Hello,

We treat orchards, tall hedges, façades and solar panels under contract, and our crews still do much of it from lifts. We would like you to design a four-rotor spraying drone with a lance, so that the jet reaches a tree or wall without being blown down by the rotors. We expect to take 60 a year. It should be a middle-priced working machine.

It carries 10 litres of liquid (10 kg) and runs on twelve-cell 44.4 V batteries, which our chargers take. We need at least 3 litres a minute at the nozzle and five minutes in the air from a full tank. At full weight the rotors should be able to lift one and a half times that weight, because we work in gusts beside buildings. Our nozzles have a female G1/4 thread. Wherever it is aimed, the outlet must stay at least 100 mm ahead of the rotors, and the pilot must be able to aim it 35 degrees up and down from level in flight.

Ready to fly, it must fit a 2.5 m circle and stand no taller than 85 cm. Two people lift it in and out of a van, so please keep it under 22 kg with its battery and an empty tank. The arms must fold by hand. Filling the tank and changing the battery must need no tools.

It works outdoors in dust and in the mist of its own spray, and is rinsed with water afterwards. It has to survive a 3 g landing with a full tank. The pilot needs a picture along the jet, and the drone must sense obstacles all round. If the radio link drops, it must stop spraying and come home.

Regards

**Design reasoning**

**What ten litres weigh in the air**

I set a budget of 16.8 kg dry with the battery. Adding up the pieces gives about 19.3 kg, so I size everything for 29.3 kg at take-off. That is 287 N, or 72 N a rotor in a hover. The other load cases are 150 N on one arm in a gust and a 3 g landing, which puts 29.3 × 9.81 × 3 / 4 = 216 N on each leg.

**Tank below, battery above, lance along one side**

The liquid changes by 10 kg in flight, so the tank hangs under the centre. The battery could lie between tank and frame, but that gap is 105 mm for a pack 96 mm high, and the pack would have to come out sideways past legs and leads. On top of the frame it lifts straight out.

Nozzles under the motors would be simple, but their jets would go down with the rotor wash. A lance on the centreline would meet the tank, which fills the heights from 214 to 402 mm. The lance therefore runs 210 mm to one side, clamped to the two legs there.

The head weighs about 0.6 kg at 900 mm ahead. The 4.3 kg pack sits 78 mm behind the centre and takes back 335 of those 540 kg mm. The remainder moves the centre of gravity by about 7 mm with a full tank, which the rotors trim.

**Rotors that leave a reserve**

Motors on a 1,440 mm diagonal stand 1,018 mm apart, so 760 mm rotors pass each other with 258 mm between them. Rotors of 600 mm would need about 760 / 600 = 1.27 times the hover power.

A hover needs about 3 N m a rotor at 2,790 rpm. The direct-drive motor is good for 3.5 N m continuously. At 100 rpm a volt it gives 0.095 N m an ampere, so the controller's 60 A limit yields about 5.6 N m after losses. I estimate 128 N of thrust a rotor at 44.4 V, or 512 N in all.

Stator and magnets are bought as a kit. Base and bell are turned aluminium, and the shaft runs in two sealed 12 × 24 × 6 bearings. The bell drives the hub directly, so the shaft carries thrust but no drive torque.

The blades are moulded in glass-filled nylon, because a twisted section in 360 copies a year for each direction of rotation justifies two tools. At full speed each pulls with about 1,580 N. Over the 86 mm² beside the brass bush in its eye that is a mean of 18 MPa. The peak at the bush, in wet nylon and over many starts, must still be worked out and proved by overspeed runs.

**Arms that fold sideways**

The arm tubes are G10 glass-epoxy, 40 mm outside and 36 inside. Their weakest section lies in the outer clamp, at the hole for the screw that fixes the tube's angle. The gust load makes 150 N × 595 mm = 89 N m there, which over 1,950 mm³ is 46 MPa. Carbon would be lighter and bend about 3 mm where G10 bends about 10. I accept the bend for the price.

Folding down would put the motor 153 mm above the floor, and any blade left hanging, with its reach of 380 mm, would strike it. The arms therefore swing 120 degrees about vertical pins, which brings the motors from 720 to 388 mm from the centre.

The fold carries 150 × 382 = 57 N m, too much for a 6 mm pin. A fluted sleeve works as a union nut and draws the two end faces together. About seven turns free it, and it then slides back along the inner tube. What hand torque keeps the faces shut at 57 N m has yet to be calculated. Polyurethane washers hold the loose arm with some 3.7 N m.

**A flat frame on two ladders**

Two routed phenolic plates, 3 mm thick and 50 mm apart, hold eight milled clamps. The clamp bolts end in milled leg sockets below, so one set of bolts ties plates, arms and legs together.

The legs are 18 mm G10 tube with 2 mm walls. The foot stands 188 mm sideways from the socket's mouth, so a landing gives 216 × 188 / 363 mm³ = 112 MPa, well under half of the 300 MPa or so that G10 bears. One moulded tee serves at skids and braces alike, eight to a drone. The skids are 540 mm apart with foam sleeves on their ends.

**From tank to nozzle**

The tank is rotationally moulded HDPE, 2.5 mm thick. That suits 60 large hollow parts a year, and it lets the threaded inserts sit in blind bosses without piercing the wall. The floor falls 7 degrees toward the outlet at the nose. Neck and outlet are turned HDPE, spin-welded on.

A bought diaphragm pump hangs in a sintered nylon case on one brace. It gives 5 litres a minute open and works at 3.5 bar. The flat-fan orifice should pass 3.6 litres a minute at 2.8 bar, which leaves 0.7 bar for the check valve. The hoses take about 0.2 bar more, so I expect nearer 3.5 litres.

The 20 mm lance stands out about 700 mm beyond its front clamp and droops some 15 mm under the head. Two laser-cut aluminium trusses hold the nozzle's cradle. The hose's stiffness and the jet's recoil together count as 4 N at the outlet, 203 mm from the pivot, or 0.8 N m. The servo gives 2 N m continuously and 3 at its limit. The camera rides on the cradle and looks along the jet.

**Shell, leads and senses**

The canopy is two vacuum-formed ABS halves. Roof, nose cover, brackets and battery tray are sintered nylon, which needs no tools. A bought lidar on the nose looks all round, and a radar on the far brace measures height. The lidar looks out at about 724 mm and the roof behind it rises to about 720, so at 10 degrees down it is blind for some 33 degrees to each side of the tail. A bought obstacle radar under the lower plate's rear edge therefore looks back, 45 degrees to each side and 15 up and down. The blades turn within 1.03 m of it, so the flight controller must be set to ignore echoes nearer than 1.1 m. From there on the blind wedge lies within 42 degrees of the radar's axis, and its view reaches up to 490 + 1,100 × tan 15° = 785 mm, above the lidar's lowest line of sight.

The distribution board sits between the plates. Each arm's leads run inside its tube and pass the fold in a braided sleeve, with slack on both sides. The camera and servo leads go down a leg and along the lance. If the link drops, the flight controller stops the pump, flies home and lands.

**Building and servicing it**

The two leg ladders come first, with the tank between them. Then follow the lower plate with its electronics, the clamps, the top plate and the bolts, left loose. The finished arms slide in, are clocked by a screw and clamped. Pump, lance, head and hoses follow, then canopy, tray, battery and roof, and last the rotors and the filler cap.

The roof hooks in at the front and magnets hold its tail. Under it, two straps and one plug free the pack. The suction strainer unscrews for cleaning.

**Check against the brief**

- 10 litres, 44.4 V, G1/4: met; about 335 × 240 × 160 mm inside the tank makes 12.9 litres.
- 3 litres a minute: to be tested; about 3.5 calculated, if the pump's curve, which I still need, shows that flow at 3.5 bar.
- Five minutes: to be tested. Even if all 32 A a motor came straight from the pack, 80 % of 16 Ah lasts 6 minutes.
- Lift of 1.5 times the weight: 1.8 calculated at 44.4 V and about 1.6 at 42 V; to be tested.
- Outlet 100 mm ahead of the rotors: met, 144 mm at full upward aim, the worst place. Whether the rotors' wash still bends the jet must be tested in flight.
- Aim of 35 degrees: met until the body leans 7 degrees, with 48 up and 42 down from level. The lean in gusts must be worked out.
- 2.5 m circle: met, 2.24 m, set by the nozzle.
- 85 cm height: met, 746 mm over the lidar.
- 22 kg: met at about 19.3, though above my own budget.
- Filling and battery change by hand: met. Folding by hand: open until the sleeve's torque is known.
- 3 g landing: legs hold by calculation; the tees and glued joints need a drop test.
- Mist, dust and rinsing: to be tested. Air blows through the motors, which have sealed bearings but no shaft seal. The canopy is open below, so the distribution board needs a coating that isn't in the model yet. ABS, acrylic and polycarbonate must be tried with the chemicals used.
- Picture along the jet: met. Sensing all round: to be tested. The lidar sees over the canopy on all sides, and the rear radar covers what the roof hides behind the tail; obstacles down at the lance's height must be tried. Return on lost link: to be tested.
- Price: not costed; quotes and your limit are needed.

The weak spots I accept are the soft arms and lance and the off-centre lance. One hazard stays open, four rotors with no spare: if one motor fails, the drone comes down. The manual must therefore have the crew close off the ground beneath and around it before every flight. I must also ask you whether that is enough at your sites, or whether six or eight rotors are needed.

design.py (build123d, millimetres) builds the pieces and their assembly, and ends with product, the parts list, where each made piece names the folder of its shop programs. Its other words: bodies: what moves as one, the first standing still; joins: how the copies of a body hold; joints: a tree, each at 0 in the pose drawn; stops: copies that meet at the end of a range; cables: drawn only; order: each copy with the way it comes from, and how far; show: about six seconds of the product at work; carries: the load of its use; yearly: how many are made in a year; spec: the ratings, loads, sizes and flows of such a product; drives: what moves each axis; tools: tool points with their payload; balances: it walks, flies, swims or balances. Part 1 of 5:

FILE: design.py
"""Folding four-rotor spraying drone with a tank, a lance and a pitching nozzle."""

import functools
import math

from build123d import *


FOOT = (Align.CENTER, Align.CENTER, Align.MIN)
HANG = (Align.CENTER, Align.CENTER, Align.MAX)
SIDES = (-1, 1)
CLEAR = {3: 3.4, 4: 4.5, 5: 5.5}  # clearance holes by thread
PITCH = {3: 0.5, 4: 0.7, 5: 0.8}
WASHER = {3: (3.2, 7, 0.5), 4: (4.3, 9, 0.8), 5: (5.3, 10, 1)}  # ISO 7089: bore, outside, thickness
PILOT = 2.3  # for 2.9 tapping screws
LEAD = 0.5  # lead-in chamfers

# Airframe. An arm's x runs outward from the centre, on the tube's axis.
ARM_Z = 535
ARM_ANGLES = (225, 315, 45, 135)
MOTOR_R = 720
TUBE_D, TUBE_BORE = 40, 36
TUBE_START, TUBE_END = 72, 760  # inner end
PLATE_T, PLATE_GAP = 3, 50
PLATE_HALF, PLATE_FLAT = 117, 72
PLATE_LOW, PLATE_HIGH = ARM_Z - PLATE_GAP / 2 - PLATE_T, ARM_Z + PLATE_GAP / 2
DECK_Z = PLATE_HIGH + PLATE_T
CLAMP_RS, CLAMP_T, CLAMP_W, CLAMP_BOLT, CLAMP_SLIT = (79, 125), 10, 62, 25.5, 4
SPACER_AT, SPACER_AF = (110, 45), 7
DOWEL_D, DOWEL_L, DOWEL_HOLE = 3, 14, 3.1  # dowels locate leg socket, lower plate and root clamp on each other
HATCH_L, HATCH_W, HATCH_R = 124, 76, 22  # opening of the top plate, shut by the battery tray
LOOM_AT, LOOM_D = (0, -88), 24  # way down for the leads under the body

# Arm fold
FOLD_R, FOLD_SIDE, FOLD_RANGE = 338, 15, 120  # pivot
FIT_D, FIT_GUIDE, FIT_BORE, FIT_WALL, FIT_FUNNEL, FIT_WAY = 44, 48, 40.1, 14, 22, 16
ROOT_L, KNUCKLE_L = 80, 81
LUG_R, LUG_RELIEF, FORK_GAP, WAY_FLARE = 6.5, 10, 18.4, 1
FRICTION_T, FRICTION_SQUEEZE = 2, 0.4  # a washer on each side of the tongue presses with 700 N; the two hold a folded arm with 3.7 N m
TONGUE = FORK_GAP - 2 * (FRICTION_T - FRICTION_SQUEEZE)
PIN_D, PIN_L, BUSH_D, BUSH_L = 6, 30, 8, 18
# The sleeve is a union nut: it bears on the root's collar and screws onto the knuckle, so that it draws their end faces together
LOCK_THREAD, LOCK_PITCH, LOCK_FROM, LOCK_TO, LOCK_RELIEF = 50, 1.5, 10, 22, 3
COLLAR_X, SLEEVE_PLAY = -26, 0.06
LOCK_RING_BORE, LOCK_RING_CORD, LOCK_RING_SQUEEZE = 47, 2, 0.3  # an O-ring in the thread's relief brakes the sleeve against shaking loose
SLEEVE_D, SLEEVE_NOSE, SLEEVE_CONE, SLEEVE_FROM, SLEEVE_END, SLEEVE_TRAVEL = 55, 47, 16, -38, 30, 63
FLUTES, FLUTE_D, FLUTE_DEPTH, FLUTE_END = 14, 11.5, 1.1, 12
RIVET_D, RIVET_HOLE, RIVET_HEAD, RIVET_CONE, RIVET_L, RIVET_ANGLE, RIVET_FROM_END = 3.2, 3.3, 6, 120, 8, 24, (9, 20)  # ISO 15984 blind rivets

# Motor. Its origin lies on the tube's axis.
BASE_D, BASE_Z, BASE_FLOOR, BASE_RIM, BASE_WALL, BASE_BEVEL = 94, 24, 31, 41, 2.5, 4
BASE_PCD, BASE_VENT_R, BASE_VENT_D, PHASE_NOTCH, PHASE_NOTCH_R = 67, 31, 18, 12, 38
BASE_FOOT_D, BASE_FOOT_H = 11, 3  # cooling air comes to the vents between four feet
STEM_D, STEM_COLLAR, STEM_BORE = 30, 35, 21
STATOR_D, STATOR_Z, STATOR_H, TEETH, POLES = 83, 42, 18, 24, 28
STEM_TOP = STATOR_Z + STATOR_H
RING_D, RING_BORE, RING_Z, RING_TOP = 92, 88, 41.6, 64
RING_GRIP = 0.08  # the ring is shrunk onto the bell's unbroken spigot, with retaining compound
BELL_FOOT, BELL_ROOF, BELL_EDGE, BELL_TOP, BELL_FLAT = 60.2, 66, 67.5, 73, 38
BELL_VENTS, BELL_VENT_D, BELL_VENT_H, BELL_VENT_R = 12, 20, 2.5, 49.5  # sawn slots above the ring
SHAFT_D, SHAFT_HEAD, SHAFT_HEAD_H = 12, 16, 3
BEARING_D, BEARING_W, BEARING_LOW = 24, 6, 30  # 6901 with C3 clearance, as both rings of the lower one are pressed
PRELOAD_GAP = 1  # the lower bearing takes the thrust; the upper one slides in onto a wave spring, and retaining compound fixes it once the thrust screw is tight
HUB_T, HUB_D, HUB_ARM, HUB_PCD, HUB_EYE, POST_D = 4, 38, 20, 26, 24, 10
EYE_BUSH_D = 15  # moulded into the blade's eye, whose 86 mm2 carry 860 N in a hover and 1580 N at most
STOP_GAP, STOP_T, STOP_H = 14.4, 4, 8  # the wall behind each blade
BLADE_PIVOT, BLADE_ROOT_T, ROTOR_D = 43, 10, 760
WASHER_T, WAVE_GAP, HUB_PLATE_T = 1, 0.6, 2.66
BLADE_Z = BELL_TOP + HUB_T + WASHER_T + BLADE_ROOT_T / 2
POST_TOP = BLADE_Z + BLADE_ROOT_T / 2 + WAVE_GAP
ROTOR_ANGLES = (63, 48, 82, 38)  # first blade, from +x
BLADE_SETS = (-4, 3, 1, -13, 3, 6, 10, 0, -3, 0, 5, -12)  # how far each blade stands folded
BLADE_AHEAD, BLADE_BACK, BLADE_STOWED = 106.9, 108.9, 100  # how far a blade folds
SPIN = (-1, 1, -1, 1)  # seen from above, 1 is anticlockwise
BLADE_LAND, BLADE_WALL = 1, 3.5
BLADE_POCKETS = [[(8.4, 5.2), (64, 7), (64, 11), (8.4, 7.2)], [(10, 0.2), (64, -1), (64, 4), (10, 2.2)],
                 [(9.5, -4.8), (64, -9), (64, -4), (9.5, -2.8)]]  # flutes under the shank, narrow at the eye so that the ribs carry the bending into it
# distance from the pivot, chord, pitch angle, thickness, lead of mid-chord, rise
BLADE_ROWS = [(3, 22, 0, 7, 0, 0), (19, 23, 2, 7, 0, 0), (42, 36, 15, 5.6, -2, 0), (70, 50, 18, 4.4, -4, 0), (100, 55, 17, 4.2, -5, 0), (150, 50, 13, 3.8, -3, -0.5),
              (205, 43, 10, 3.2, -1, -1), (260, 37, 8, 2.6, 0, -2), (300, 33, 7, 2.2, 0, -3.5), (324, 29, 7, 1.9, -1, -5), (ROTOR_D / 2 - BLADE_PIVOT, 18, 7, 1.6, -4, -6.5)]

# Motor mount, speed controller and lamp, about the motor's origin
MOUNT_FROM, MOUNT_TO, MOUNT_D, MOUNT_CHEEK, MOUNT_NECK, MOUNT_WING, MOUNT_WING_T = -46, TUBE_END - MOTOR_R, 46, 25, 16, 34, 4
KEEL_W, KEEL_Z, KEEL_BOLT_Z, KEEL_SLIT, KEEL_BOLTS = 16, -32, -27, 2, (-30, -5, 20)
MOUNT_PINS, LENS_SCREW_X = (-35, 10), 27
MOUNT_RIBS, RIB_W, RIB_H, CHEEK_BAND = (-25, -3, 21), 4, 1.5, 16  # three ribs across each cheek
ESC_FROM, ESC_TO, ESC_W, ESC_LOW, ESC_TOP, ESC_WALL = -158, -48, 46, 12, 32, 2
ESC_BAND, ESC_BAND_D, ESC_EAR, ESC_EAR_T, ESC_BOARD = 11, 47, (-41.5, 29), 6, (-120, -58)
ESC_WAY_X, ESC_WAY_D = -134, 18
SINK_T, SINK_FIN_H, SINK_GAPS, SINK_PITCH, SINK_GAP, SINK_PAD, SINK_SCREWS = 2, 2.5, 15, 6, 3.6, (90, 32, 5.5), (101, 37)
LENS_D, LENS_TIP, LENS_L, LENS_SKIRT, LENS_BORE, LAMP_X, LAMP_D, LAMP_T = 41, 38, 17, 24, 32.4, 2, 31.4, 1.6

# Canopy: corners of the near side's facets
SKIN, CREASE, HEM_Z = 2, 9, 507
DRAFT, DRAFT_FROM, RIM = 3.5, 70, 4  # the faces that run across rise toward the seam
CHEEK, BROW, PEAK, HIP, NOSE, TAIL = (0, -166, 537), (-190, -90, 674), (29, -76, 713), (114, -112, 650), (-260, -58, 648), (313, -46, 678)
FLANK = 162  # widths
CHIN, BELLY = ((-266, 594), (-150, HEM_Z)), ((310, 636), (152, HEM_Z))
RIDGE = [(-270, 642), (-166, 683), (28, 714), (155, 623), (320, 680)]
BOSS_END, BOSS_ROOT, BOSS_R, BOSS_TAPER, BOSS_LOW = 198, 86, 30, 14, -70  # the hood over an arm, along and about its axis
BOSS_EDGE, BOSS_FLARE, ARM_SLOT = 4, 1.1, 41.5  # the flare of the far side
BLEND_REACH, BLEND_SHARE, BLEND_SINK = 20, 0.85, 0.15  # the cove into the flank; where a hood is short, it takes this share of its length
BLEND_FADE = {45: (0.85, 0), 30: (0.6, 0.2), 15: (0.3, 1.5)}  # it dies away on the far side: by angle above the arm's level, its share and how far it sinks
SWAGE = [(-150, 668, -0.4), (-120, 671.5, 0.7), (-90, 675, 1.7), (-60, 679, 2.7), (-30, 683, 3.7), (-5, 686.5, 4.4), (15, 687, 4.6), (35, 682, 4.3), (55, 672, 3.2), (75, 660.5, 1.5), (95, 649, -0.4)]  # the chevron on the shoulder: x, z, depth
SWAGE_FLANK, SWAGE_REACH = 24, 16
FINGER_FROM, FINGER_W, FINGER_T = 103, 20, 3  # the fingers that hold the canopy
TOP_WAY_X, TOP_WAY_HALF, TOP_WAY_CUT = (-136, 195), 58, 20  # the opening under the roof
ROOF_T, ROOF_FROM, BED = 2, -150, 0.1  # BED: room for paint under the covers
ROOF_PLAN = [(ROOF_FROM, 82), (28, 71), (45, 75), (252, 62), (310, 42)]
PANE_X, PANE_T = (45, 252), 3
MAGNET_D, MAGNET_T, MAGNETS = 10, 1, ((268, 44), (294, 22))
HOOK_Y, HOOK_W, HOOK_T, HOOK_REACH, HOOK_PLAY = 51.5, 11, 2.5, 6, 0.5  # hold the roof's front under the canopy's edge
LID_X, LID_L, LID_W, LID_T, LID_SLOT = -74, 148, 90, 3, 16
LID_WINDOW, LID_WINDOW_X = (LID_L - 70, LID_W - 30), 18
LID_SEAL_T, LID_SEAL_SQUEEZE, LID_SEAL_SLIT, LIDAR_LEAD_X, LIDAR_LEAD_D = 1, 0.15, 0.4, -41, 5  # the gasket shuts the slot round the lidar's lead
ROOF_TAB_X, ROOF_TAB_L, ROOF_TAB_W = 314, 30, 36  # a fingertip lifts the roof by this tab
NOSE_PLAN, NOSE_SCREWS = [(-256, 52), (-190, 83), (ROOF_FROM - 1, 82)], ((-238, 40), (-180, 64))
LIDAR_X, LIDAR_Z, LIDAR_W, LIDAR_H, LIDAR_HOLES = -190, 692, 56, 54, (36, 40)

# Landing gear. A ladder's z runs up its plane from the skid's axis, its -y faces outward.
SKID_Y, SKID_D, SKID_L, SPLAY, LEAN = 270, 20, 474, 21, 8.5
PAD_D, PAD_L, PAD_END = 36, 84, 239
LEG_D, LEG_X, LEG_FROM, LEG_TO, GEAR_WALL = 18, 137, 13, 523.5, 2
TEE_D, TEE_PLAY, TEE_PIN, TEE_PIN_Z, TEE_TOP, TEE_HALF, TEE_COVE = 22, 0.1, 3, 18, 44, 17, 3  # one moulding joins the skids and the braces to the legs
TEE_WALL, TEE_WAY, TEE_SLIT_L, CORE_DRAFT, EAR_DRAFT = 2.3, 16.5, 20, 0.6, 2
TEE_DRILL, TEE_SEAT, DRILL_POINT = 17.5, 18.03, 118  # the branch is drilled and reamed
TEE_BORE = 20.241  # a drill of 51/64 inch; on a leg a bonded liner fills it
BRACE_Z = 194
EAR_T, EAR_OUT, EAR_R, EAR_SLIT, EAR_IN = 9, 16, 4, 1.5, 9
CROSS_D, CROSS_H, CROSS_PLAY, CROSS_EAR_T, CROSS_EAR_R = 24, 26, 0.2, 13, 5.5  # the collars of the lance's clamps
HANGER_Z, HANGER_D, HANGER_H, HANGER_BOLTS, HANGER_COVE = 320, 21, 26, 16, 5  # up the leg
TAB_W, TAB_T, TAB_REACH = 13, 4, 33  # the hanger's tab behind the leg
SOCKET_T, SOCKET_H, SOCKET_LUG, SOCKET_D, SOCKET_SHOULDER, SOCKET_PIN = 8, 36, 22, 21, 15, 20  # the last two down the leg from its top

# Tank
TANK_WALL, TANK_EDGE, TANK_BLEND = 2.5, 12, 6
TANK_TOP, TANK_BELT, TANK_BACK, TANK_TUCK = 402, 308, 16, 18  # the flanks run behind the legs down to the belt, and tuck in below it
TANK_HALF, BELT_HALF, TANK_BOW, TANK_STERN, TOP_FALL = 166, 189, (-139, 217), (174, 256), 3  # the top sheds spills toward the snout's side
FLOOR_Z, FLOOR_FALL, FLOOR_VEE, SUMP_X, SUMP_Z = 223, 7, 7, -108, 214  # the floor falls to the nose
NOTCH_R, NOTCH_FLARE, NOTCH_EDGE = 10, 10, 3  # behind each leg the tank rests on its hanger in a notch
SEAT_HALF, SEAT_DEPTH, SEAT_BANK = 96, 3, 30  # the shallow seat across the top, in which the rails lie
SNOUT_HALF, SNOUT_Y, SNOUT_ROOT, SNOUT_CHIN = 58, -242, -88, ((-242, 316), (-205, 268), (-120, 258))
SNOUT_CORNER = (30, -216, 370)  # toward the cap its corners round off: half width of the front, end of the cheek, height
NECK_AT, NECK_TILT = (0, -178, 379), 10
NECK_THREAD, NECK_PITCH, NECK_BORE, NECK_H, NECK_HOLE, NECK_FOOT, NECK_SHOULDER = 110, 3, 102, 22, 76, 90, 8  # the cap's thread is M110 x 3
CAP_D, CAP_FROM, CAP_TO, CAP_FLUTES, CAP_FLUTE_DEPTH, CAP_DRAFT, GASKET_T, GASKET_SQUEEZE, VENT_D = 116, 5, 28, 20, 0.9, 0.7, 2, 0.3, 4
OUTLET_HOLE, OUTLET_LOW, OUTLET_TOP, G_HALF, G_HALF_PITCH = 28, -12, 3.5, 20.955, 1.814  # G1/2 pipe thread, ISO 228
RAIL_L, RAIL_YS, RAIL_SCREWS = 160, (-84, 64), 40
LEVEL_AT, LEVEL_HOLE, LEVEL_ROD, LEVEL_L = (112, -82), 13, 8, 145  # the probe reads down to 1.3 litres

# Pump and hoses
CASE_W, CASE_H, CASE_DEEP, CASE_WALL, CASE_CORNER, CASE_EDGE = 120, 104, 80, 2.5, 9, 4
CASE_AT, CASE_TILT = (-4, 0, -27), 4  # its middle, from the brace
CASE_WAY, CASE_WAY_Z, CASE_VENTS, WEEP_D = (30, 22), 34, 5, 5  # ways for hose and lead, vents and a drain
CASE_NOTCH = (30, 16)  # opens the hose's way into the top, for its bend above the pump
SADDLE_W, SADDLE_H, SADDLE_OUT, SADDLE_GAP, SADDLE_BOLTS = 32, 38, 13, 1, (22, 27)
METER_SIZE, METER_Z, METER_HOLES, BARB_L = (30, 24, 23), -31.5, 20, 14
PUMP_SIZE, PUMP_HOLES = (112, 76, 52), (60, 56)
HOSE_D, HOSE_BORE, HOSE_BARB = 10, 6.5, 7  # bores and barbs
BARB_RIDGE_D, BARB_RIDGE_L = 8, 3.5  # the clip sits behind this ridge of the coupling
SUCTION_D, SUCTION_BORE, SUCTION_BARB, CLIP_W = 14, 10.5, 11.2, 6

# Lance and head. The head's origin is the nozzle's pivot.
LANCE_D, LANCE_Z, LANCE_OUT, LANCE_RISE, LANCE_TAIL, PIVOT_X = 20, 234, 26, 3.5, 566, -900
JAW_XS, JAW_T, JAW_GAP, JAW_BOLT, JAW_TROUGH = (87, 119), 10, 1, 13.5, (14, 9)  # two split clamps hold the head on the lance
TRUSS_Y, TRUSS_T, TRUSS_BEND, TRUSS_FROM, TRUSS_TO, TRUSS_LOW, TRUSS_WAIST, TRUSS_TOP = 22, 1.9, 2, -31, 126, -25, 13, 24
LATTICE_Z, LATTICE_PITCH, LATTICE_H, LATTICE_WEB, LATTICE_R, LATTICE_BAYS = -5.5, 17, 14, 2.3, 0.8, range(-2, 10)
FLANGE_FROM, FLANGE_Y, FLANGE_SLOTS, FLANGE_SLOT, FLANGE_SLOT_Y = 35, 7, (44, 64), (13, 6), 13
GUARD_XS, GUARD_Y, GUARD_BAR, GUARD_H, GUARD_LOW, GUARD_POST, GUARD_POST_D = (-26, 34), 43, 6.35, 14.287, -21, 30, 5
CRADLE_LOW, CRADLE_NOSE = -17, (26, 30)
CRADLE_HALF, CHEEK_T, CHEEK_H, HORN_Y, HORN_T = 19, 4, 22, 17, 4.5
SERVO_X, SERVO_HOLES, SERVO_TAB, SERVO_SPACER, HORN_PCD = 10, (48, 10), 2.5, 6, 14  # standard 40 x 20 servo
CRADLE_FRONT, CRADLE_FRONT_T, CRADLE_BOSS, CRADLE_TOP, CRADLE_DECK, HOOD_SCREWS = -52, 6, -80, 19, -28, (-36, 8)
HOOD_HALF, HOOD_EDGE, HOOD_WALL, HOOD_TOP, HOOD_NOSE, HOOD_NOSE_R = 19, 5.5, 1.6, 52, -92, 15
HOOD_KNEE, HOOD_TAIL, HOOD_CHIN = -18, (20, 28), -52  # centres of its rounded corners
HOOD_WAY, CAMERA_X, CAMERA_Z, CAMERA_LENS = (-78, 12, 25), -72, 28, 9  # the opening in the hood's floor, and the camera on its pedestal
COUPLING_TO, NOZZLE_D, NOZZLE_TIP, OUTLET_X = -114, 25, 17, -203
FAN_APEX, FAN_DEPTH = 1.5, 2.75  # a 90 degree groove cuts the bore's point to a lens of 4.2 x 1.6: a flat fan, 3.6 L/min at 2.8 bar
G_QUARTER, G_PITCH = 13.16, 1.337  # G1/4 pipe thread, ISO 228

# Electrics
BATTERY_SIZE, BATTERY_X, BATTERY_HANDLE, CUSHION_T = (220, 96, 96), 78, (16, 88, 21), 3
TRAY_LIFT, TRAY_T, TRAY_H, TRAY_PLAY, TRAY_FOOT_D, TRAY_RIB_X = 6, 2.5, 32, 1, 15, 112
TRAY_SCREWS = [(x, side * 17) for x in (-76, 96) for side in SIDES]
TRAY_FLOOR = DECK_Z + TRAY_LIFT + TRAY_T
PRESS_NUT_D = 6.4
TIE_W, TIE_T, LEG_TIE_Z, LANCE_TIE_XS, LANCE_LEADS = 2.5, 0.9, 455, (-175, -450, -715), (20, 45)
SLACK, SLACK_RS = 11, ((175, 215, 255), (415, 455, 495))  # waves on both sides of a fold give its leads the 31 that it takes
STRAP_XS, STRAP_W, STRAP_T = (-6, 144), 16, 2
PDB_HALF, PDB_FLAT, PDB_T, PDB_LIFT = 56, 24, 2, 10
PDB_HOLES = [(x * 17, y * 50) for x in SIDES for y in SIDES]
PDB_Z = PLATE_LOW + PLATE_T + PDB_LIFT
PDB_EDGE = (PDB_HALF + PDB_FLAT) / math.sqrt(2)  # where the arm sockets open
PDB_PIN_R, PDB_PIN_PITCH, PDB_PIN_D, PDB_WIRE_D = PDB_EDGE - 15.4, 7.2, 2.7, 4.4  # XT60PW pins, and the pack's 10 mm2 wires
PDB_PADS = {"plus": (-46, -10), "minus": (-46, 10), "controller": (50, 0), "computer": (0, 50), "lamps": (0, 40), "pump": (0, -50), "servo": (0, -40)}
LAMP_PLUG_XS, LAMP_PLUG = (-12.5, -4.5, 4.5, 12.5), 4.8  # on the distribution board, and off a lamp board's middle
MAIN_AT, MAIN_CUT, MAIN_HOLES = (-104, 0), (15, 24), 36
COMPASS_AT = (-19, 33, 21)  # on the height radar, far from the heavy leads
GNSS_AT, CONTROLLER_AT, COMPUTER_AT, RADIO_AT = (-80, 70), (88, 0), (0, 91), (-86, 0)
RADIO_SIZE = (41, 51, 12)
REAR_RADAR_X, REAR_RADAR_SIZE, REAR_RADAR_HOLES = 104, (20, 66, 34), 56  # hangs under the lower plate's rear edge and looks aft below the canopy's hem
REAR_RADAR_SPOTS = [(REAR_RADAR_X, side * REAR_RADAR_HOLES / 2) for side in SIDES]
UPPER_ANTENNA, LOWER_ANTENNA, ANTENNA_L, ANTENNA_STUD, ANTENNA_HOLE = (0, -102), (-36, 107), 62, 6.35, 6.5  # one over the plates, one under them; SMA stud, 1/4-36


def sin(angle):
    return math.sin(math.radians(angle))


def cos(angle):
    return math.cos(math.radians(angle))


def tan(angle):
    return math.tan(math.radians(angle))


def polar(r, angle):
    return r * cos(angle), r * sin(angle)


def both_sides(half):
    """A plan outline from its half, given as (x, half width) from front to rear."""
    return [(x, -y) for x, y in half] + [(x, y) for x, y in reversed(half)]


def height_on(line, x):
    (x0, z0), (x1, z1) = next((a, b) for a, b in zip(line, line[1:]) if x <= b[0])
    return z0 + (z1 - z0) * (x - x0) / (x1 - x0)


def facing(at, way):
    """A place whose z points the given way: for a hole, or for a screw whose head looks that way."""
    return Plane(at, z_dir=way).location


def spot(place, *at):
    return (place * Pos(*at)).position


def way(place, *direction):
    return spot(place, *direction) - place.position


ARMS = [Pos(0, 0, ARM_Z) * Rot(0, 0, angle) for angle in ARM_ANGLES]
FOLDS = [arm * Pos(FOLD_R, 0, 0) for arm in ARMS]
MOTORS = [arm * Pos(MOTOR_R, 0, 0) for arm in ARMS]
ROTORS = [motor * Rot(0, 0, first - angle) for motor, first, angle in zip(MOTORS, ROTOR_ANGLES, ARM_ANGLES)]
POSTS = [rotor * Rot(0, 0, 120 * k) * Pos(BLADE_PIVOT, 0, 0) for rotor in ROTORS for k in range(3)]
BLADES = [post * Pos(0, 0, BLADE_Z) * Rot(0, 0, fold) for post, fold in zip(POSTS, BLADE_SETS)]
LADDERS = [Rot(0, 0, turn) * Pos(0, -SKID_Y, PAD_D / 2) * Rot(-SPLAY, 0, 0) for turn in (0, 180)]
HALF_LADDERS = [ladder * Rot(0, 0, turn) for ladder in LADDERS for turn in (0, 180)]
LEG_PLACE = Pos(LEG_X, 0, 0) * Rot(0, -LEAN, 0)
LEGS = [half * LEG_PLACE for half in HALF_LADDERS]
LANCE = LADDERS[0] * Pos(0, -LANCE_OUT, LANCE_Z) * Rot(0, LANCE_RISE, 0) * Rot(SPLAY, 0, 0)
HEAD = LANCE * Pos(PIVOT_X, 0, 0)
NECK = Pos(NECK_AT) * Rot(NECK_TILT, 0, 0)
ALONG_X = Rot(0, 90, 0)


def leg_x(z):
    """A leg's distance from the middle of its ladder at that height."""
    return LEG_X - z * tan(LEAN)


def leg_frame(ladder, side):
    """Up a leg, with y toward the tank."""
    return LADDERS[ladder] * Pos(side * LEG_X, 0, 0) * Rot(0, -side * LEAN, 0)


def each(frames, places):
    return [frame * place for frame in frames for place in places]


def turned(profile, axis=Axis.Z):
    """A solid of revolution from (radius, place along the axis) corners; the axis is Z or X."""
    with BuildPart() as piece:
        with BuildSketch(Plane.XZ):
            Polygon(*(profile if axis == Axis.Z else [(x, r) for r, x in profile]), align=None)
        revolve(axis=axis)
    return piece.part


def facet(a, b, c, inside):
    """The plane through three corners, looking away from a point inside."""
    normal = (Vector(b) - Vector(a)).cross(Vector(c) - Vector(a))
    return Plane(a, z_dir=normal if normal.dot(Vector(a) - Vector(inside)) > 0 else -normal)


def slope(a, b, inside):
    """A facet square to the XZ plane, through two (x, z) corners."""
    return facet((a[0], 0, a[1]), (b[0], 0, b[1]), (a[0], 1, a[1]), inside)


def flipped(plane, x=1, y=1):
    o, n = plane.origin, plane.z_dir
    return Plane((o.X * x, o.Y * y, o.Z), z_dir=(n.X * x, n.Y * y, n.Z))


def faceted(facets, radius, inset=0):
    """What lies behind all facets, its edges rounded; with inset, the room inside a wall of that thickness."""
    with BuildPart() as piece:
        Box(2000, 2000, 2000)
        for plane in facets:
            split(bisect_by=plane.offset(-radius), keep=Keep.BOTTOM)
        offset(amount=radius - inset)
    return piece.part


# ---------------------------------------------------------------- canopy
MIDDLE = (0, 0, 600)
DIAMOND = facet(CHEEK, BROW, PEAK, MIDDLE)
ROOF_LINE = [*RIDGE[:3], *((x, height_on(RIDGE, x)) for x in PANE_X), RIDGE[-1]]


def crown(y):
    return (DRAFT_FROM - abs(y)) * tan(DRAFT)


def on_ridge(x, y):
    """A place on the canopy's top, square to its slope and crown."""
    rise, fall = height_on(RIDGE, x + 1) - height_on(RIDGE, x), crown(y - 0.5) - crown(y + 0.5)
    return Plane((x, y, height_on(RIDGE, x) + crown(y)), x_dir=(1, 0, rise), z_dir=(-rise, fall, 1)).location


MAGNET_SEATS = [on_ridge(x, side * y) for x, y in MAGNETS for side in SIDES]
NOSE_SEATS = [on_ridge(x, side * y) for x, y in NOSE_SCREWS for side in SIDES]
LID = on_ridge(LID_X, 0) * Pos(0, 0, ROOF_T + 0.2)
LID_SCREWS = [(x * (LID_L / 2 - 9), y * (LID_W / 2 - 8)) for x in SIDES for y in SIDES]


def under(line, lift=0):
    """The near half of all that lies below a side profile, lifted by so much; it runs on a little past the middle."""
    with BuildPart() as piece:
        with BuildSketch(Plane.XZ.offset(-10)) as side, Locations((0, crown(0) + 10 * tan(DRAFT))):
            Polygon((line[0][0], 400), (line[-1][0], 400), *reversed(line), align=None)
            fillet(side.vertices().filter_by_position(Axis.X, line[0][0] + 1, line[-1][0] - 1), 20)
            if lift:
                offset(amount=lift, kind=Kind.INTERSECTION)
        extrude(amount=220, dir=(0, -1, -tan(DRAFT)))
    return piece.part


def both_halves(near):
    with BuildPart() as piece:
        add(near)
        split(bisect_by=Plane.XZ)
        mirror(about=Plane.XZ)
    return piece.part


def boss_radii(x, inset):
    """A hood's radius at that place along its arm, and its reach to the far side."""
    return BOSS_R + (BOSS_END - x) * tan(BOSS_TAPER) - inset / cos(BOSS_TAPER), BOSS_R + (BOSS_END - x) * BOSS_FLARE - inset * math.hypot(1, BOSS_FLARE)


def arm_boss(inset):
    """The hood over the near rear arm: round above the tube, straight down to the hem, flared on its far side."""
    with BuildPart() as piece:
        for x in (BOSS_END - inset, BOSS_ROOT):
            r, far = boss_radii(x, inset)
            with BuildSketch(Plane.YZ.offset(x)):
                with BuildLine():
                    CenterArc((0, 0), r, 90, 90)
                    EllipticalCenterArc((0, 0), far, r, start_angle=0, arc_size=90)
                    Polyline((-r, 0), (-r, BOSS_LOW), (far, BOSS_LOW), (far, 0))
                make_face()
        loft(ruled=True)
        fillet(piece.faces().sort_by(Axis.X)[-1].edges().sort_by(Axis.Z)[1:], BOSS_EDGE - inset)
    return ARMS[1] * piece.part


def boss_blend(flank, inset):
    """The cove through which the near rear hood flows into a flank."""
    wall, sections = flank.offset(-inset - BLEND_SINK), []

    def on_boss(x, angle, drop, depth):
        r, far = boss_radii(x, depth)
        return spot(ARMS[1], x, (r if angle > 90 else far) * cos(angle), r * sin(angle) - drop)

    def foot(angle, drop, depth):
        rim = on_boss(BOSS_END, angle, drop, depth)
        return rim, Axis(rim, on_boss(BOSS_ROOT, angle, drop, depth) - rim).intersect(flank.offset(-depth))

    for angle, drop in [*((180, drop) for drop in range(60, 0, -12)), *((angle, 0) for angle in range(180, 0, -15))]:
        (rim, corner), (share, sink) = foot(angle, drop, 0), BLEND_FADE.get(angle, (1, 0))
        reach = min(BLEND_REACH, (rim - corner).length * BLEND_SHARE) * share
        rim, corner = foot(angle, drop, inset + BLEND_SINK + sink)
        up, out = (rim - corner).normalized(), way(ARMS[1], 0, cos(angle), sin(angle)).project_to_plane(Plane((0, 0, 0), z_dir=wall.z_dir)).normalized()
        reach += inset / tan(up.get_angle(out) / 2)
        cove = Edge.make_bezier(corner + up * reach, corner, corner + out * reach)
        sections.append(Wire([cove, *Wire.make_polygon([cove @ 1, corner - (up + out).normalized() * 6, cove @ 0], close=False).edges()]))
    return Solid.make_loft(sections)


def drafted(plane):
    return Plane(plane.origin - Vector(0, DRAFT_FROM, 0), z_dir=plane.z_dir + Vector(0, -tan(DRAFT), 0))


def on_diamond(x, z):
    n, o = DIAMOND.z_dir, DIAMOND.origin
    return Vector(x, o.Y - (n.X * (x - o.X) + n.Z * (z - o.Z)) / n.Y, z)


def swage(inset):
    """The vee that sinks the chevron into the shoulder; it runs out to a point at both ends."""
    normal = DIAMOND.z_dir
    across, sections = normal.cross(Vector(1, 0, 0)).normalized() * SWAGE_REACH, []
    for x, z, depth in SWAGE:
        root = on_diamond(x, z) - normal * (depth + inset / cos(SWAGE_FLANK))
        sections.append(Wire.make_polygon([root, *(root + across * side + normal * (SWAGE_REACH * tan(SWAGE_FLANK)) for side in SIDES)]))
    return Solid.make_loft(sections)


@functools.cache
def canopy_form(inset):
    """The left half as its tool shapes it, before hem and seam are trimmed."""
    fore, aft = facet(CHEEK, BROW, NOSE, MIDDLE), facet(CHEEK, HIP, TAIL, MIDDLE)
    flanks = [DIAMOND, fore, aft, Plane((0, -FLANK, 0), z_dir=(0, -1, 0))]
    ends = [slope(*CHIN, MIDDLE), slope(*BELLY, MIDDLE), slope(CHIN[0], NOSE[::2], MIDDLE), slope(BELLY[0], TAIL[::2], MIDDLE)]
    limits = [Plane.XY.offset(PEAK[2] + 30), Plane((0, 0, HEM_Z - 50), z_dir=(0, 0, -1)), Plane((0, 40, 0), z_dir=(0, 1, 0))]
    hull, rear, top = faceted([*flanks, *map(drafted, ends), *limits], CREASE, inset), arm_boss(inset), under(RIDGE, -inset)
    bosses, coves = [rear, mirror(rear, Plane.YZ)], [boss_blend(aft, inset), mirror(boss_blend(flipped(fore, x=-1), inset), Plane.YZ)]
    chevron = swage(inset)
    with BuildPart() as form:
        add(hull)
        add(top, mode=Mode.INTERSECT)
        fillet([edge for edge in new_edges(hull, top, combined=form.part) if edge.center().Y < 9], RIM - inset)
        add(bosses)
        add(coves)
        split(bisect_by=drafted(Plane((0, 0, HEM_Z - 15), z_dir=(0, 0, -1))), keep=Keep.BOTTOM)
        add(chevron, mode=Mode.SUBTRACT)
    return form.part


def top_way():
    """The cut that opens the top, seen from the side."""
    first, last = TOP_WAY_X
    with BuildSketch() as cut:
        with BuildLine():
            Polyline(*[(x, height_on(RIDGE, x) + 1) for x in (first, *(x for x, _ in RIDGE if first < x < last), last)])
            offset(amount=TOP_WAY_CUT / 2)
        make_face()
    return cut.sketch


def arm_slot():
    with BuildSketch() as slot, Locations((0, -30)):
        SlotCenterToCenter(60, ARM_SLOT, rotation=90)
    return slot.sketch


@functools.cache
def make_left_canopy():
    outer, inner = canopy_form(0), canopy_form(SKIN)
    with BuildPart() as piece:
        add(outer)
        add(inner, mode=Mode.SUBTRACT)
        split(bisect_by=Plane.XY.offset(HEM_Z))
        split(bisect_by=Plane.XZ)
        extrude(Plane.XZ * top_way(), amount=TOP_WAY_HALF, both=True, mode=Mode.SUBTRACT)
        for arm in ARMS[:2]:
            extrude(arm * (Plane.YZ.offset(BOSS_END) * arm_slot()), amount=SKIN + 1, both=True, mode=Mode.SUBTRACT)
        for seats, d in ((MAGNET_SEATS, MAGNET_D + 0.1), (NOSE_SEATS, CLEAR[3])):
            with Locations(*seats[::2]):
                Cylinder(d / 2, 8, mode=Mode.SUBTRACT)
    return piece.part


def make_right_canopy():
    return mirror(make_left_canopy(), Plane.XZ)


def make_canopy_bracket(end):
    """A pad glued across the canopy's seam, with two ribbed fingers that lie on the top plate; end is -1 at the nose."""
    wall, half = drafted(slope(*(CHIN if end < 0 else BELLY), MIDDLE)).offset(-SKIN), SPACER_AT[1] + FINGER_W / 2
    with BuildPart() as piece:
        with Locations((end * 220, -half / 2, DECK_Z - 4)):
            Box(100, half, 24)
        split(bisect_by=wall.offset(-2))
        with Locations((end * (FINGER_FROM + 70), -SPACER_AT[1], DECK_Z)):
            Box(140, FINGER_W, FINGER_T, align=FOOT)
        with Locations((end * (PLATE_HALF + 55), -SPACER_AT[1], DECK_Z)):
            Box(100, 2, 16, align=HANG)
        split(bisect_by=wall, keep=Keep.BOTTOM)
        with Locations((end * SPACER_AT[0], -SPACER_AT[1])):
            Hole(CLEAR[4] / 2, 2 * DECK_Z)
        mirror(about=Plane.XZ)
    return piece.part


def top_skin(line, plan):
    """A cover of the roof's thickness that lies on a crowned side profile."""
    above, below = both_halves(under(line, ROOF_T)), both_halves(under(line, BED))
    with BuildPart() as piece:
        with BuildSketch(Plane.XY.offset(600)) as outline:
            Polygon(*both_sides(plan), align=None)
            fillet(outline.vertices(), 6)
        extrude(amount=150)
        add(above, mode=Mode.INTERSECT)
        add(below, mode=Mode.SUBTRACT)
    return piece.part


def make_roof():
    skin, below = top_skin(ROOF_LINE, ROOF_PLAN), both_halves(under(ROOF_LINE, BED))
    with BuildPart() as piece:
        add(skin)
        with BuildSketch(Plane(LID)):  # a flat land for the lid
            RectangleRounded(LID_L, LID_W, 8)
        extrude(amount=-6)
        add(below, mode=Mode.SUBTRACT)
        with BuildSketch(Plane(on_ridge(ROOF_TAB_X, 0) * Pos(0, 0, BED))):
            RectangleRounded(ROOF_TAB_L, ROOF_TAB_W, 8)
        extrude(amount=ROOF_T + 0.5)
        with Locations(*MAGNET_SEATS):
            Cylinder(MAGNET_D / 2 + 0.1, 2 * MAGNET_T, mode=Mode.SUBTRACT)
        with Locations(LID):
            with Locations(*[(x, y, -0.5) for x, y in LID_SCREWS]):
                Cylinder(3.5, 8, align=HANG)
                Cylinder(PILOT / 2, 20, mode=Mode.SUBTRACT)
            with Locations((LID_WINDOW_X, 0, 0)):
                Box(*LID_WINDOW, 10, mode=Mode.SUBTRACT)
            with Locations((-LID_L / 2, 0, 0)):
                Box(90, LID_SLOT, 10, mode=Mode.SUBTRACT)
        with Locations(*[on_ridge(TOP_WAY_X[0] - TOP_WAY_CUT / 2, side * HOOK_Y) * Pos(HOOK_PLAY + HOOK_T, 0, -SKIN - HOOK_PLAY - HOOK_T) for side in SIDES]):
            Box(HOOK_T, HOOK_W, HOOK_T + HOOK_PLAY + SKIN + 1, align=(Align.MAX, Align.CENTER, Align.MIN))
            Box(HOOK_T + HOOK_PLAY + HOOK_REACH, HOOK_W, HOOK_T, align=(Align.MAX, Align.CENTER, Align.MIN))
        for side in SIDES:  # ribs to which the panes are glued
            with BuildSketch(Plane(pane_place(side) * Pos(0, 0, side * PANE_T / 2))):
                (x0, z0), (x1, z1) = pane_corners()[0], pane_corners()[-1]
                Polygon(*[(x0 + (x1 - x0) * f, z0 + (z1 - z0) * f + up) for f, up in ((0.1, 1), (0.1, -7), (0.88, -7), (0.88, 1))], align=None)
            extrude(amount=side * 2)
    return piece.part


def pane_place(side):
    """A pane stands upright, just inside the roof's edge; its x runs aft, its y up."""
    (x0, y0), (x1, y1) = ROOF_PLAN[2:4]
    return Pos(x0, side * (y0 - PANE_T), crown((y0 + y1) / 2 - PANE_T)) * Rot(0, 0, side * math.degrees(math.atan2(y1 - y0, x1 - x0))) * Rot(90, 0, 0)


def pane_corners():
    (x0, y0), (x1, y1) = ROOF_PLAN[2:4]
    stretch = math.hypot(x1 - x0, y1 - y0) / (x1 - x0)
    return [((x - x0) * stretch, height_on(RIDGE, x) + up) for x, up in ((x0, 0), (RIDGE[3][0], 0.8), (x1, 0))]


def make_side_pane():
    with BuildPart() as piece:
        with BuildSketch() as outline:
            Polygon(*pane_corners(), align=None)
            offset(amount=-0.6, kind=Kind.INTERSECTION)
            fillet(outline.vertices().sort_by(Axis.Y)[0], 20)
            fillet([outline.vertices().sort_by(Axis.X)[k] for k in (0, -1)], 1)
        extrude(amount=PANE_T / 2, both=True)
    return piece.part


def make_service_lid():
    with BuildPart() as piece:
        with BuildSketch():
            RectangleRounded(LID_L, LID_W, 8)
            with Locations((-LID_L / 2, 0)):
                SlotOverall(90, LID_SLOT, mode=Mode.SUBTRACT)
            with Locations(*LID_SCREWS):
                Circle(CLEAR[3] / 2, mode=Mode.SUBTRACT)
        extrude(amount=LID_T)
    return piece.part


def make_lid_gasket():
    """Its lips part to let the lidar's lead out when the roof is taken off."""
    with BuildPart() as piece:
        with BuildSketch():
            RectangleRounded(LID_L, LID_W, 8)
            with Locations((LID_WINDOW_X, 0)):
                RectangleRounded(*LID_WINDOW, 3, mode=Mode.SUBTRACT)
            with Locations((LIDAR_LEAD_X, 0)):
                Circle(LIDAR_LEAD_D / 2, mode=Mode.SUBTRACT)
                Rectangle(LID_L, LID_SEAL_SLIT, align=(Align.MAX, Align.CENTER), mode=Mode.SUBTRACT)
            with Locations(*LID_SCREWS):
                Circle(CLEAR[3] / 2, mode=Mode.SUBTRACT)
        extrude(amount=LID_SEAL_T)
    return piece.part


def make_nose_deck():
    skin, below = top_skin(RIDGE, NOSE_PLAN), both_halves(under(RIDGE, BED))
    with BuildPart() as piece:
        add(skin)
        with BuildSketch(Plane.XY.offset(LIDAR_Z)), Locations((LIDAR_X, 0)):
            RectangleRounded(LIDAR_W, LIDAR_W, 5)
        extrude(amount=-50)
        with BuildSketch(Plane.XY.offset(LIDAR_Z - 3)), Locations((LIDAR_X, 0)):
            RectangleRounded(LIDAR_W - 4, LIDAR_W - 4, 3)
        extrude(amount=-50, mode=Mode.SUBTRACT)
        add(below, mode=Mode.SUBTRACT)
        with Locations((LIDAR_X, 0, LIDAR_Z)), GridLocations(*LIDAR_HOLES, 2, 2):
            Cylinder(CLEAR[3] / 2, 8, mode=Mode.SUBTRACT)
        with Locations(*NOSE_SEATS):
            Cylinder(CLEAR[3] / 2, 10, mode=Mode.SUBTRACT)
    return piece.part


# ---------------------------------------------------------------- tank
TANK_DECK = Pos(0, 0, TANK_TOP) * Rot(TOP_FALL, 0, 0)
SEAT, LEVEL = TANK_DECK * Pos(0, 0, -SEAT_DEPTH), TANK_DECK * Pos(LEVEL_AT)
SUMP = Pos(SUMP_X, 0, SUMP_Z)
HANGERS = [leg_frame(ladder, side) * Pos(0, 0, HANGER_Z) for ladder in (0, 1) for side in (1, -1)]
NUT_D, NUT_L, NUT_FLANGE, NUT_FLANGE_T, NUT_GRIP = 7, 9.5, 9, 1, 0.08  # heat-set M5 inserts in blind bosses: the wall has no hole there
TANK_NUTS = each(HANGERS, [facing((0, TAB_REACH, TAB_T + NUT_FLANGE_T - HANGER_H / 2), (0, 0, -1))])
RAIL_NUTS = [SEAT * Pos(side * RAIL_SCREWS, y) for y in RAIL_YS for side in SIDES]


def tank_hull(inset):
    inside, flank = (0, 0, TANK_BELT), Plane(LADDERS[0] * facing((0, TANK_BACK, 0), (0, -1, 0)))
    belt = Axis((0, 0, TANK_BELT), (0, 1, 0)).intersect(flank)
    tuck, floor = Plane(belt, z_dir=(0, -cos(TANK_TUCK), -sin(TANK_TUCK))), Plane((0, 0, FLOOR_Z), z_dir=(tan(FLOOR_FALL), -tan(FLOOR_VEE), -1))
    ends = [slope((side * BELT_HALF, TANK_BELT), corner, inside) for side, low in zip(SIDES, (TANK_BOW, TANK_STERN)) for corner in ((side * TANK_HALF, TANK_TOP), low)]
    sides = [flipped(wall, y=side) for wall in (flank, tuck, floor) for side in SIDES]
    return faceted([Plane(TANK_DECK), Plane((0, 0, SUMP_Z), z_dir=(0, 0, -1)), *ends, *sides], TANK_EDGE, inset)


def tank_snout(inset):
    inside, (front, back, top) = (0, NECK_AT[1], TANK_BELT), SNOUT_CORNER
    cheek = Plane((SNOUT_HALF, SNOUT_Y / 2, 0), z_dir=(1, -0.015, 0))
    corner = facet((SNOUT_HALF, *SNOUT_CHIN[0]), (front, SNOUT_Y, top), (SNOUT_HALF, back, top), inside)
    chin = [facet((0, *a), (0, *b), (1, *a), inside) for a, b in zip(SNOUT_CHIN, SNOUT_CHIN[1:])]
    sides = [flipped(wall, x=side) for wall in (cheek, corner) for side in SIDES]
    return faceted([Plane(NECK), *sides, Plane((0, SNOUT_Y, 0), z_dir=(0, -1, 0)), Plane((0, SNOUT_ROOT, 0), z_dir=(0, 1, 0)), *chin], TANK_EDGE, inset)


def tank_notch(inset):
    """The room for a hanger's tab, as the hanger sees it."""
    with BuildPart() as notch:
        with BuildSketch(Plane.XY.offset(TAB_T + NUT_FLANGE_T - HANGER_H / 2 + inset)):
            with BuildLine():
                back = CenterArc((0, TAB_REACH), NOTCH_R + inset, NOTCH_FLARE, 180 - 2 * NOTCH_FLARE)
                Polyline(back @ 1, back @ 1 + (back % 1) * TAB_REACH, back @ 0 - (back % 0) * TAB_REACH, back @ 0)
            make_face()
        extrude(amount=60, dir=(0, 0, -1))
        fillet(notch.edges().group_by(Axis.Z)[-1].sort_by(Axis.Y)[1:], NOTCH_EDGE + inset)
    return notch.part


@functools.cache
def tank_form(inset):
    ramp = Plane((SEAT_HALF, 0, 0), z_dir=(sin(SEAT_BANK), 0, -cos(SEAT_BANK)))
    seat = SEAT * faceted([ramp, flipped(ramp, x=-1), Plane((0, 0, 0), z_dir=(0, 0, -1))], 6, -inset)
    hull, snout, notch = tank_hull(inset), tank_snout(inset), tank_notch(inset)
    with BuildPart() as form:
        add(hull)
        add(seat, mode=Mode.SUBTRACT)
        fillet(new_edges(hull, seat, combined=form.part), TANK_BLEND - inset)
        body = form.part
        add(snout)
        fillet(new_edges(body, snout, combined=form.part), TANK_BLEND / 2 + inset)
        body = form.part
        with Locations(*HANGERS):
            add(notch, mode=Mode.SUBTRACT)
        fillet(new_edges(body, *(hanger * notch for hanger in HANGERS), combined=form.part), TANK_BLEND - inset)
    return form.part


def nut_pocket(wall=0):
    """The pocket for an insert, which a pull pin of the mould leaves; with wall, the boss that grows round it."""
    r, top, floor = (NUT_D - NUT_GRIP) / 2 + wall, -wall / 2, -NUT_L - 1 - wall
    return turned([(0, top), (r, top), (r, floor + wall / 2 + LEAD), (r - wall / 2 - LEAD, floor), (0, floor)])


def make_tank():
    outer, inner, boss, pocket = tank_form(0), tank_form(TANK_WALL), nut_pocket(TANK_WALL), nut_pocket()
    with BuildPart() as piece:
        add(outer)
        add(inner, mode=Mode.SUBTRACT)
        with Locations(*TANK_NUTS, *RAIL_NUTS):
            add(boss)
            add(pocket, mode=Mode.SUBTRACT)
        for place, d in ((NECK, NECK_HOLE), (LEVEL, LEVEL_HOLE), (SUMP, OUTLET_HOLE)):
            with Locations(place):
                Cylinder(d / 2, 4 * TANK_WALL, mode=Mode.SUBTRACT)
    return piece.part


# ---------------------------------------------------------------- blades
def blade_station(row, spin):
    """The plane of a section: x along the chord toward the leading edge, y up."""
    x, _, pitch, _, lead, rise = row
    return Plane((x, spin * lead, rise), x_dir=(0, spin * cos(pitch), sin(pitch)), z_dir=(spin, 0, 0))


AIRFOIL = [(0.5, 0, 0), (0.42, 0.62, 0.36), (0.2, 1, 0.92), (-0.1, 0.85, 0.97), (-0.35, 0.42, 0.5), (-0.5, 0, 0)]  # place on the chord, share of thickness, share of camber


def blade_curve(row, spin, up):
    """The curve of a section's back (up 1), face (-1) or camber line (0), from the leading edge."""
    chord, thick, station = row[1], row[3] - BLADE_LAND, blade_station(row, spin)
    camber = min(row[0] / 70, 1) * 0.035 * chord
    return Edge.make_spline([station.from_local_coords((u * chord, c * camber + up * (BLADE_LAND + t * thick) / 2)) for u, t, c in AIRFOIL], parameters=[0.5 - u for u, _, _ in AIRFOIL])


def blade_section(row, spin):
    back, face = blade_curve(row, spin, 1), blade_curve(row, spin, -1)
    return Wire([back, Edge.make_line(back @ 1, face @ 1), face.reversed(), Edge.make_line(face @ 0, back @ 0)])


def blade_coring(spin):
    """The pockets that take the lump out of the shank's underside."""
    with BuildPart() as pockets:
        with BuildSketch(Plane.XY.offset(-6)) as plan:
            for corners in BLADE_POCKETS:
                Polygon(*[(x, spin * y) for x, y in corners[::spin]], align=None)
            fillet(plan.vertices(), 0.9)
        extrude(amount=12, dir=(0, 0, 1), taper=2)
        loft([Pos(0, 0, -BLADE_WALL) * Face(blade_section(row, spin)) for row in BLADE_ROWS], mode=Mode.INTERSECT)
    return pockets.part


def make_blade(spin):
    eye, half, coring = HUB_EYE / 2, BLADE_ROOT_T / 2, blade_coring(spin)
    with BuildPart() as piece:
        loft([Face(blade_section(row, spin)) for row in BLADE_ROWS])
        with BuildSketch(Plane.XZ):  # the eye, barrelled for draft
            with BuildLine():
                rim = ThreePointArc((0.6 - eye, half), (-eye, 0), (0.6 - eye, -half))
                Polyline(rim @ 0, (0, half), (0, -half), rim @ 1)
            make_face()
        revolve()
        Hole(EYE_BUSH_D / 2)
        add(coring, mode=Mode.SUBTRACT)
    return piece.part


def make_eye_bush():
    return ring(POST_D + 0.1, EYE_BUSH_D, BLADE_ROOT_T, -BLADE_ROOT_T / 2)


# ---------------------------------------------------------------- tank fittings
CAP_CEILING = NECK_H + GASKET_T - GASKET_SQUEEZE

NECK_OUTSIDE = [(NECK_HOLE / 2 - 0.7, -4), (NECK_HOLE / 2 - 0.2, -3.5), (NECK_HOLE / 2 - 0.1, 0), (NECK_FOOT / 2, 0), (NECK_FOOT / 2 + 0.1, 1), (NECK_THREAD / 2, NECK_SHOULDER), (NECK_THREAD / 2, NECK_H - 1.5),
                (NECK_THREAD / 2 - 1.5, NECK_H)]
NECK_INSIDE = [(NECK_HOLE / 2 - 3.2, -4), (NECK_HOLE / 2 - 3, 2.5), (NECK_FOOT / 2 - 2, 3.8), (NECK_BORE / 2 - 0.2, NECK_SHOULDER + 1.5), (NECK_BORE / 2, NECK_H)]
CAP_RIM, CAP_SHOULDER = CAP_FROM + LEAD, CAP_TO - 3
CAP_OUTSIDE = [(CAP_D / 2 - LEAD, CAP_FROM), (CAP_D / 2, CAP_RIM), (CAP_D / 2 - (CAP_SHOULDER - CAP_RIM) * tan(CAP_DRAFT), CAP_SHOULDER), (CAP_D / 2 - 2.5, CAP_TO - 0.8), (CAP_D / 2 - 12, CAP_TO)]
CAP_RELIEF, CAP_RELIEF_D, CAP_ROOF, CAP_SEAT_D = 6, NECK_THREAD + 0.4, CAP_CEILING + 0.8, NECK_BORE - 1
OUTLET_OUTSIDE = [(15.5, OUTLET_LOW), (16, OUTLET_LOW + LEAD), (16, -3), (20, -3), (20, 0), (OUTLET_HOLE / 2 - 0.2, 0), (OUTLET_HOLE / 2 - 0.2, OUTLET_TOP - LEAD), (OUTLET_HOLE / 2 - 0.7, OUTLET_TOP)]
RAIL_W, RAIL_T, STOP_SIZE, STOP_WALL, STOP_HOLE = 15.875, 6.35, 19.05, 3, 11


def make_filler_neck():
    return turned(NECK_OUTSIDE + NECK_INSIDE[::-1])


def make_filler_cap():
    relief = CAP_CEILING - CAP_RELIEF
    inside = [(VENT_D / 2, CAP_TO), (VENT_D / 2, CAP_ROOF), (CAP_SEAT_D / 2 - LEAD, CAP_ROOF), (CAP_SEAT_D / 2, CAP_CEILING), (CAP_RELIEF_D / 2, CAP_CEILING), (CAP_RELIEF_D / 2, relief), (NECK_THREAD / 2, relief), (NECK_THREAD / 2, CAP_FROM)]
    with BuildPart() as piece:
        add(turned(CAP_OUTSIDE + inside))
        with PolarLocations((CAP_D + FLUTE_D) / 2 - CAP_FLUTE_DEPTH, CAP_FLUTES):
            Cylinder(FLUTE_D / 2, CAP_TO + 1, rotation=(0, -CAP_DRAFT, 0), align=FOOT, mode=Mode.SUBTRACT)
    return piece.part


def make_cap_gasket():
    with BuildPart() as piece:
        with BuildSketch():
            Circle(CAP_RELIEF_D / 2 - 0.1)  # captive behind the cap's thread
            Circle(NECK_BORE / 2 - 2, mode=Mode.SUBTRACT)
        extrude(amount=GASKET_T)
    return piece.part


def make_outlet():
    return turned([*OUTLET_OUTSIDE, (G_HALF / 2, OUTLET_TOP), (G_HALF / 2, OUTLET_LOW)])


def make_deck_rail():
    with BuildPart() as piece:
        Box(RAIL_L, RAIL_W, RAIL_T, align=FOOT)
        with GridLocations(2 * RAIL_SCREWS, 0, 2, 1):
            Hole(CLEAR[5] / 2)
    return piece.part


def make_deck_stop():
    with BuildPart() as piece:
        Box(RAIL_L, STOP_SIZE, STOP_SIZE, align=(Align.CENTER, Align.MIN, Align.MIN))
        with Locations((0, STOP_WALL, STOP_WALL)):
            Box(RAIL_L, STOP_SIZE, STOP_SIZE, align=(Align.CENTER, Align.MIN, Align.MIN), mode=Mode.SUBTRACT)
        with Locations(*[(side * RAIL_SCREWS, STOP_HOLE, 0) for side in SIDES]):
            Hole(CLEAR[5] / 2)
    return piece.part


# ---------------------------------------------------------------- centre frame
CLAMP_BOLTS = [Pos(r, side * CLAMP_BOLT) for r in CLAMP_RS for side in SIDES]
SPACERS = [(x * SPACER_AT[0], y * SPACER_AT[1]) for x in SIDES for y in SIDES]
DOWELS = [Pos(r, 0) for r in CLAMP_RS]


def octagon(half, flat):
    return both_sides([(-half, flat), (-flat, half), (flat, half), (half, flat)])


def centre_plate():
    """What both plates share: the outline and the holes for clamps and spacers."""
    with BuildSketch() as plate:
        Polygon(*octagon(PLATE_HALF, PLATE_FLAT), align=None)
        fillet(plate.vertices(), 8)
        with Locations(*each([Rot(0, 0, angle) for angle in ARM_ANGLES], CLAMP_BOLTS), *SPACERS):
            Circle(CLEAR[4] / 2, mode=Mode.SUBTRACT)
    return plate.sketch


def make_lower_plate():
    with BuildPart() as piece:
        extrude(centre_plate(), amount=PLATE_T)
        with Locations(*PDB_HOLES, *REAR_RADAR_SPOTS):
            Hole(CLEAR[3] / 2)
        with Locations(LOOM_AT):
            Hole(LOOM_D / 2)
        with Locations(LOWER_ANTENNA):
            Hole(ANTENNA_HOLE / 2)
        with Locations(*each([Rot(0, 0, angle) for angle in ARM_ANGLES], DOWELS)):
            Hole(DOWEL_HOLE / 2)
    return piece.part


def make_top_plate():
    with BuildPart() as piece:
        extrude(centre_plate(), amount=PLATE_T)
        with BuildSketch():
            RectangleRounded(HATCH_L, HATCH_W, HATCH_R)
            with Locations(*TRAY_SCREWS):
                Circle(PRESS_NUT_D / 2)
            with Locations(UPPER_ANTENNA):
                Circle(ANTENNA_HOLE / 2)
            with Locations((MAIN_AT[0] + MAIN_CUT[0] / 2, MAIN_AT[1])):  # open to the edge: the plate lifts off and leaves the socket on its leads
                RectangleRounded(PLATE_HALF, MAIN_CUT[1], 3.5, align=(Align.MAX, Align.CENTER))
            with Locations(MAIN_AT):
                with GridLocations(0, MAIN_HOLES, 1, 2):
                    Circle(CLEAR[3] / 2)
            with PolarLocations(CLAMP_RS[1], 4, 45):
                Circle(CLEAR[4] / 2)
        extrude(amount=PLATE_T, mode=Mode.SUBTRACT)
    return piece.part


def make_root_clamp():
    with BuildPart() as piece:
        with BuildSketch(Plane.YZ):
            RectangleRounded(CLAMP_W, PLATE_GAP, 2)
            Circle(FIT_BORE / 2, mode=Mode.SUBTRACT)
        extrude(amount=CLAMP_T / 2, both=True)
        chamfer(piece.edges().filter_by(GeomType.CIRCLE).sort_by(SortBy.RADIUS)[-2:], LEAD)
        Box(CLAMP_T, CLAMP_W, CLAMP_SLIT, align=(Align.CENTER, Align.MIN, Align.CENTER), mode=Mode.SUBTRACT)
        with GridLocations(0, 2 * CLAMP_BOLT, 1, 2):
            Hole(CLEAR[4] / 2)
        Cylinder(2, PLATE_GAP, align=FOOT, mode=Mode.SUBTRACT)  # M4, for the screw that clocks the tube
        Cylinder(DOWEL_HOLE / 2, PLATE_GAP, align=HANG, mode=Mode.SUBTRACT)
    return piece.part


SOCKET_TOP = PLATE_LOW - ARM_Z


def socket_leg(hand):
    """The leg as its arm's socket sees it; hand 0 serves the near rear and far front arms, 1 the others."""
    return ARMS[1 - hand].inverse() * LEGS[hand] * Pos(0, 0, LEG_TO)


def socket_plan(hand):
    """A leg socket's plate, and the lug that follows the leg's slant."""
    leg = socket_leg(hand)
    down = way(leg, 0, 0, -1)
    mouth, root = (leg.position + down * ((z - leg.position.Z) / down.Z) for z in (SOCKET_TOP - SOCKET_H, SOCKET_TOP - SOCKET_T))
    with BuildSketch() as plate, Locations((sum(CLAMP_RS) / 2, 0)):
        RectangleRounded(CLAMP_RS[1] - CLAMP_RS[0] + 12, CLAMP_W + 12, 6)
        with Locations((0, -math.copysign(25, mouth.Y))):
            RectangleRounded(32, 50, 8, mode=Mode.SUBTRACT)
    with BuildSketch() as lug:
        SlotCenterPoint(((mouth.X + root.X) / 2, (mouth.Y + root.Y) / 2), (mouth.X, mouth.Y), SOCKET_LUG)
    return plate.sketch, lug.sketch


def make_leg_socket(hand):
    leg = socket_leg(hand)
    with BuildPart() as piece:
        for outline, height in zip(socket_plan(hand), (SOCKET_T, SOCKET_H)):
            extrude(Pos(0, 0, SOCKET_TOP) * outline, amount=height, dir=(0, 0, -1))
        with BuildSketch(Plane(leg).offset(-SOCKET_SHOULDER)):  # leaves a round sleeve
            Circle(SOCKET_LUG)
            Circle(SOCKET_D / 2, mode=Mode.SUBTRACT)
        extrude(amount=-SOCKET_H, mode=Mode.SUBTRACT)
        with Locations(leg):
            Cylinder(LEG_D / 2 + 0.05, 2 * SOCKET_H, align=HANG, mode=Mode.SUBTRACT)
            with Locations((0, 0, -SOCKET_PIN)):
                Cylinder(TEE_PIN / 2, SOCKET_D + 1, rotation=(0, 90, 0), mode=Mode.SUBTRACT)
        with Locations(*each([Pos(0, 0, SOCKET_TOP)], CLAMP_BOLTS)):
            Cylinder(2, SOCKET_T + 2.2 * PITCH[4], align=HANG, mode=Mode.SUBTRACT)  # M4
            Cylinder(2 - PITCH[4] / 2, SOCKET_T + 4 * PITCH[4], align=HANG, mode=Mode.SUBTRACT)
        with Locations(*each([Pos(0, 0, SOCKET_TOP)], DOWELS)):
            Cylinder(DOWEL_D / 2 - 0.01, SOCKET_T, align=HANG, mode=Mode.SUBTRACT)
    return piece.part


def make_distribution_board():
    with BuildPart() as piece:
        with BuildSketch():
            Polygon(*octagon(PDB_HALF, PDB_FLAT), align=None)
            with Locations(*PDB_HOLES):
                Circle(1.6, mode=Mode.SUBTRACT)
            with Locations(PDB_PADS["plus"], PDB_PADS["minus"]):
                Circle(PDB_WIRE_D / 2, mode=Mode.SUBTRACT)
            with PolarLocations(PDB_PIN_R, 4, 45), GridLocations(0, PDB_PIN_PITCH, 1, 2):
                Circle(PDB_PIN_D / 2, mode=Mode.SUBTRACT)
        extrude(amount=PDB_T)
    return piece.part


def foam_pad(length, width, thickness):
    with BuildPart() as piece:
        with BuildSketch():
            RectangleRounded(length, width, 3)
        extrude(amount=thickness)
    return piece.part


CUSHION_SIZE, CUSHION_XS, DAMPER_SIZE = (28, 86, CUSHION_T), (22, 171), (46, 38, 3)
WELL_L, WELL_W = (size + 2 * TRAY_PLAY for size in BATTERY_SIZE[:2])
STRAP_LOW = TRAY_FLOOR + STRAP_T + 0.5
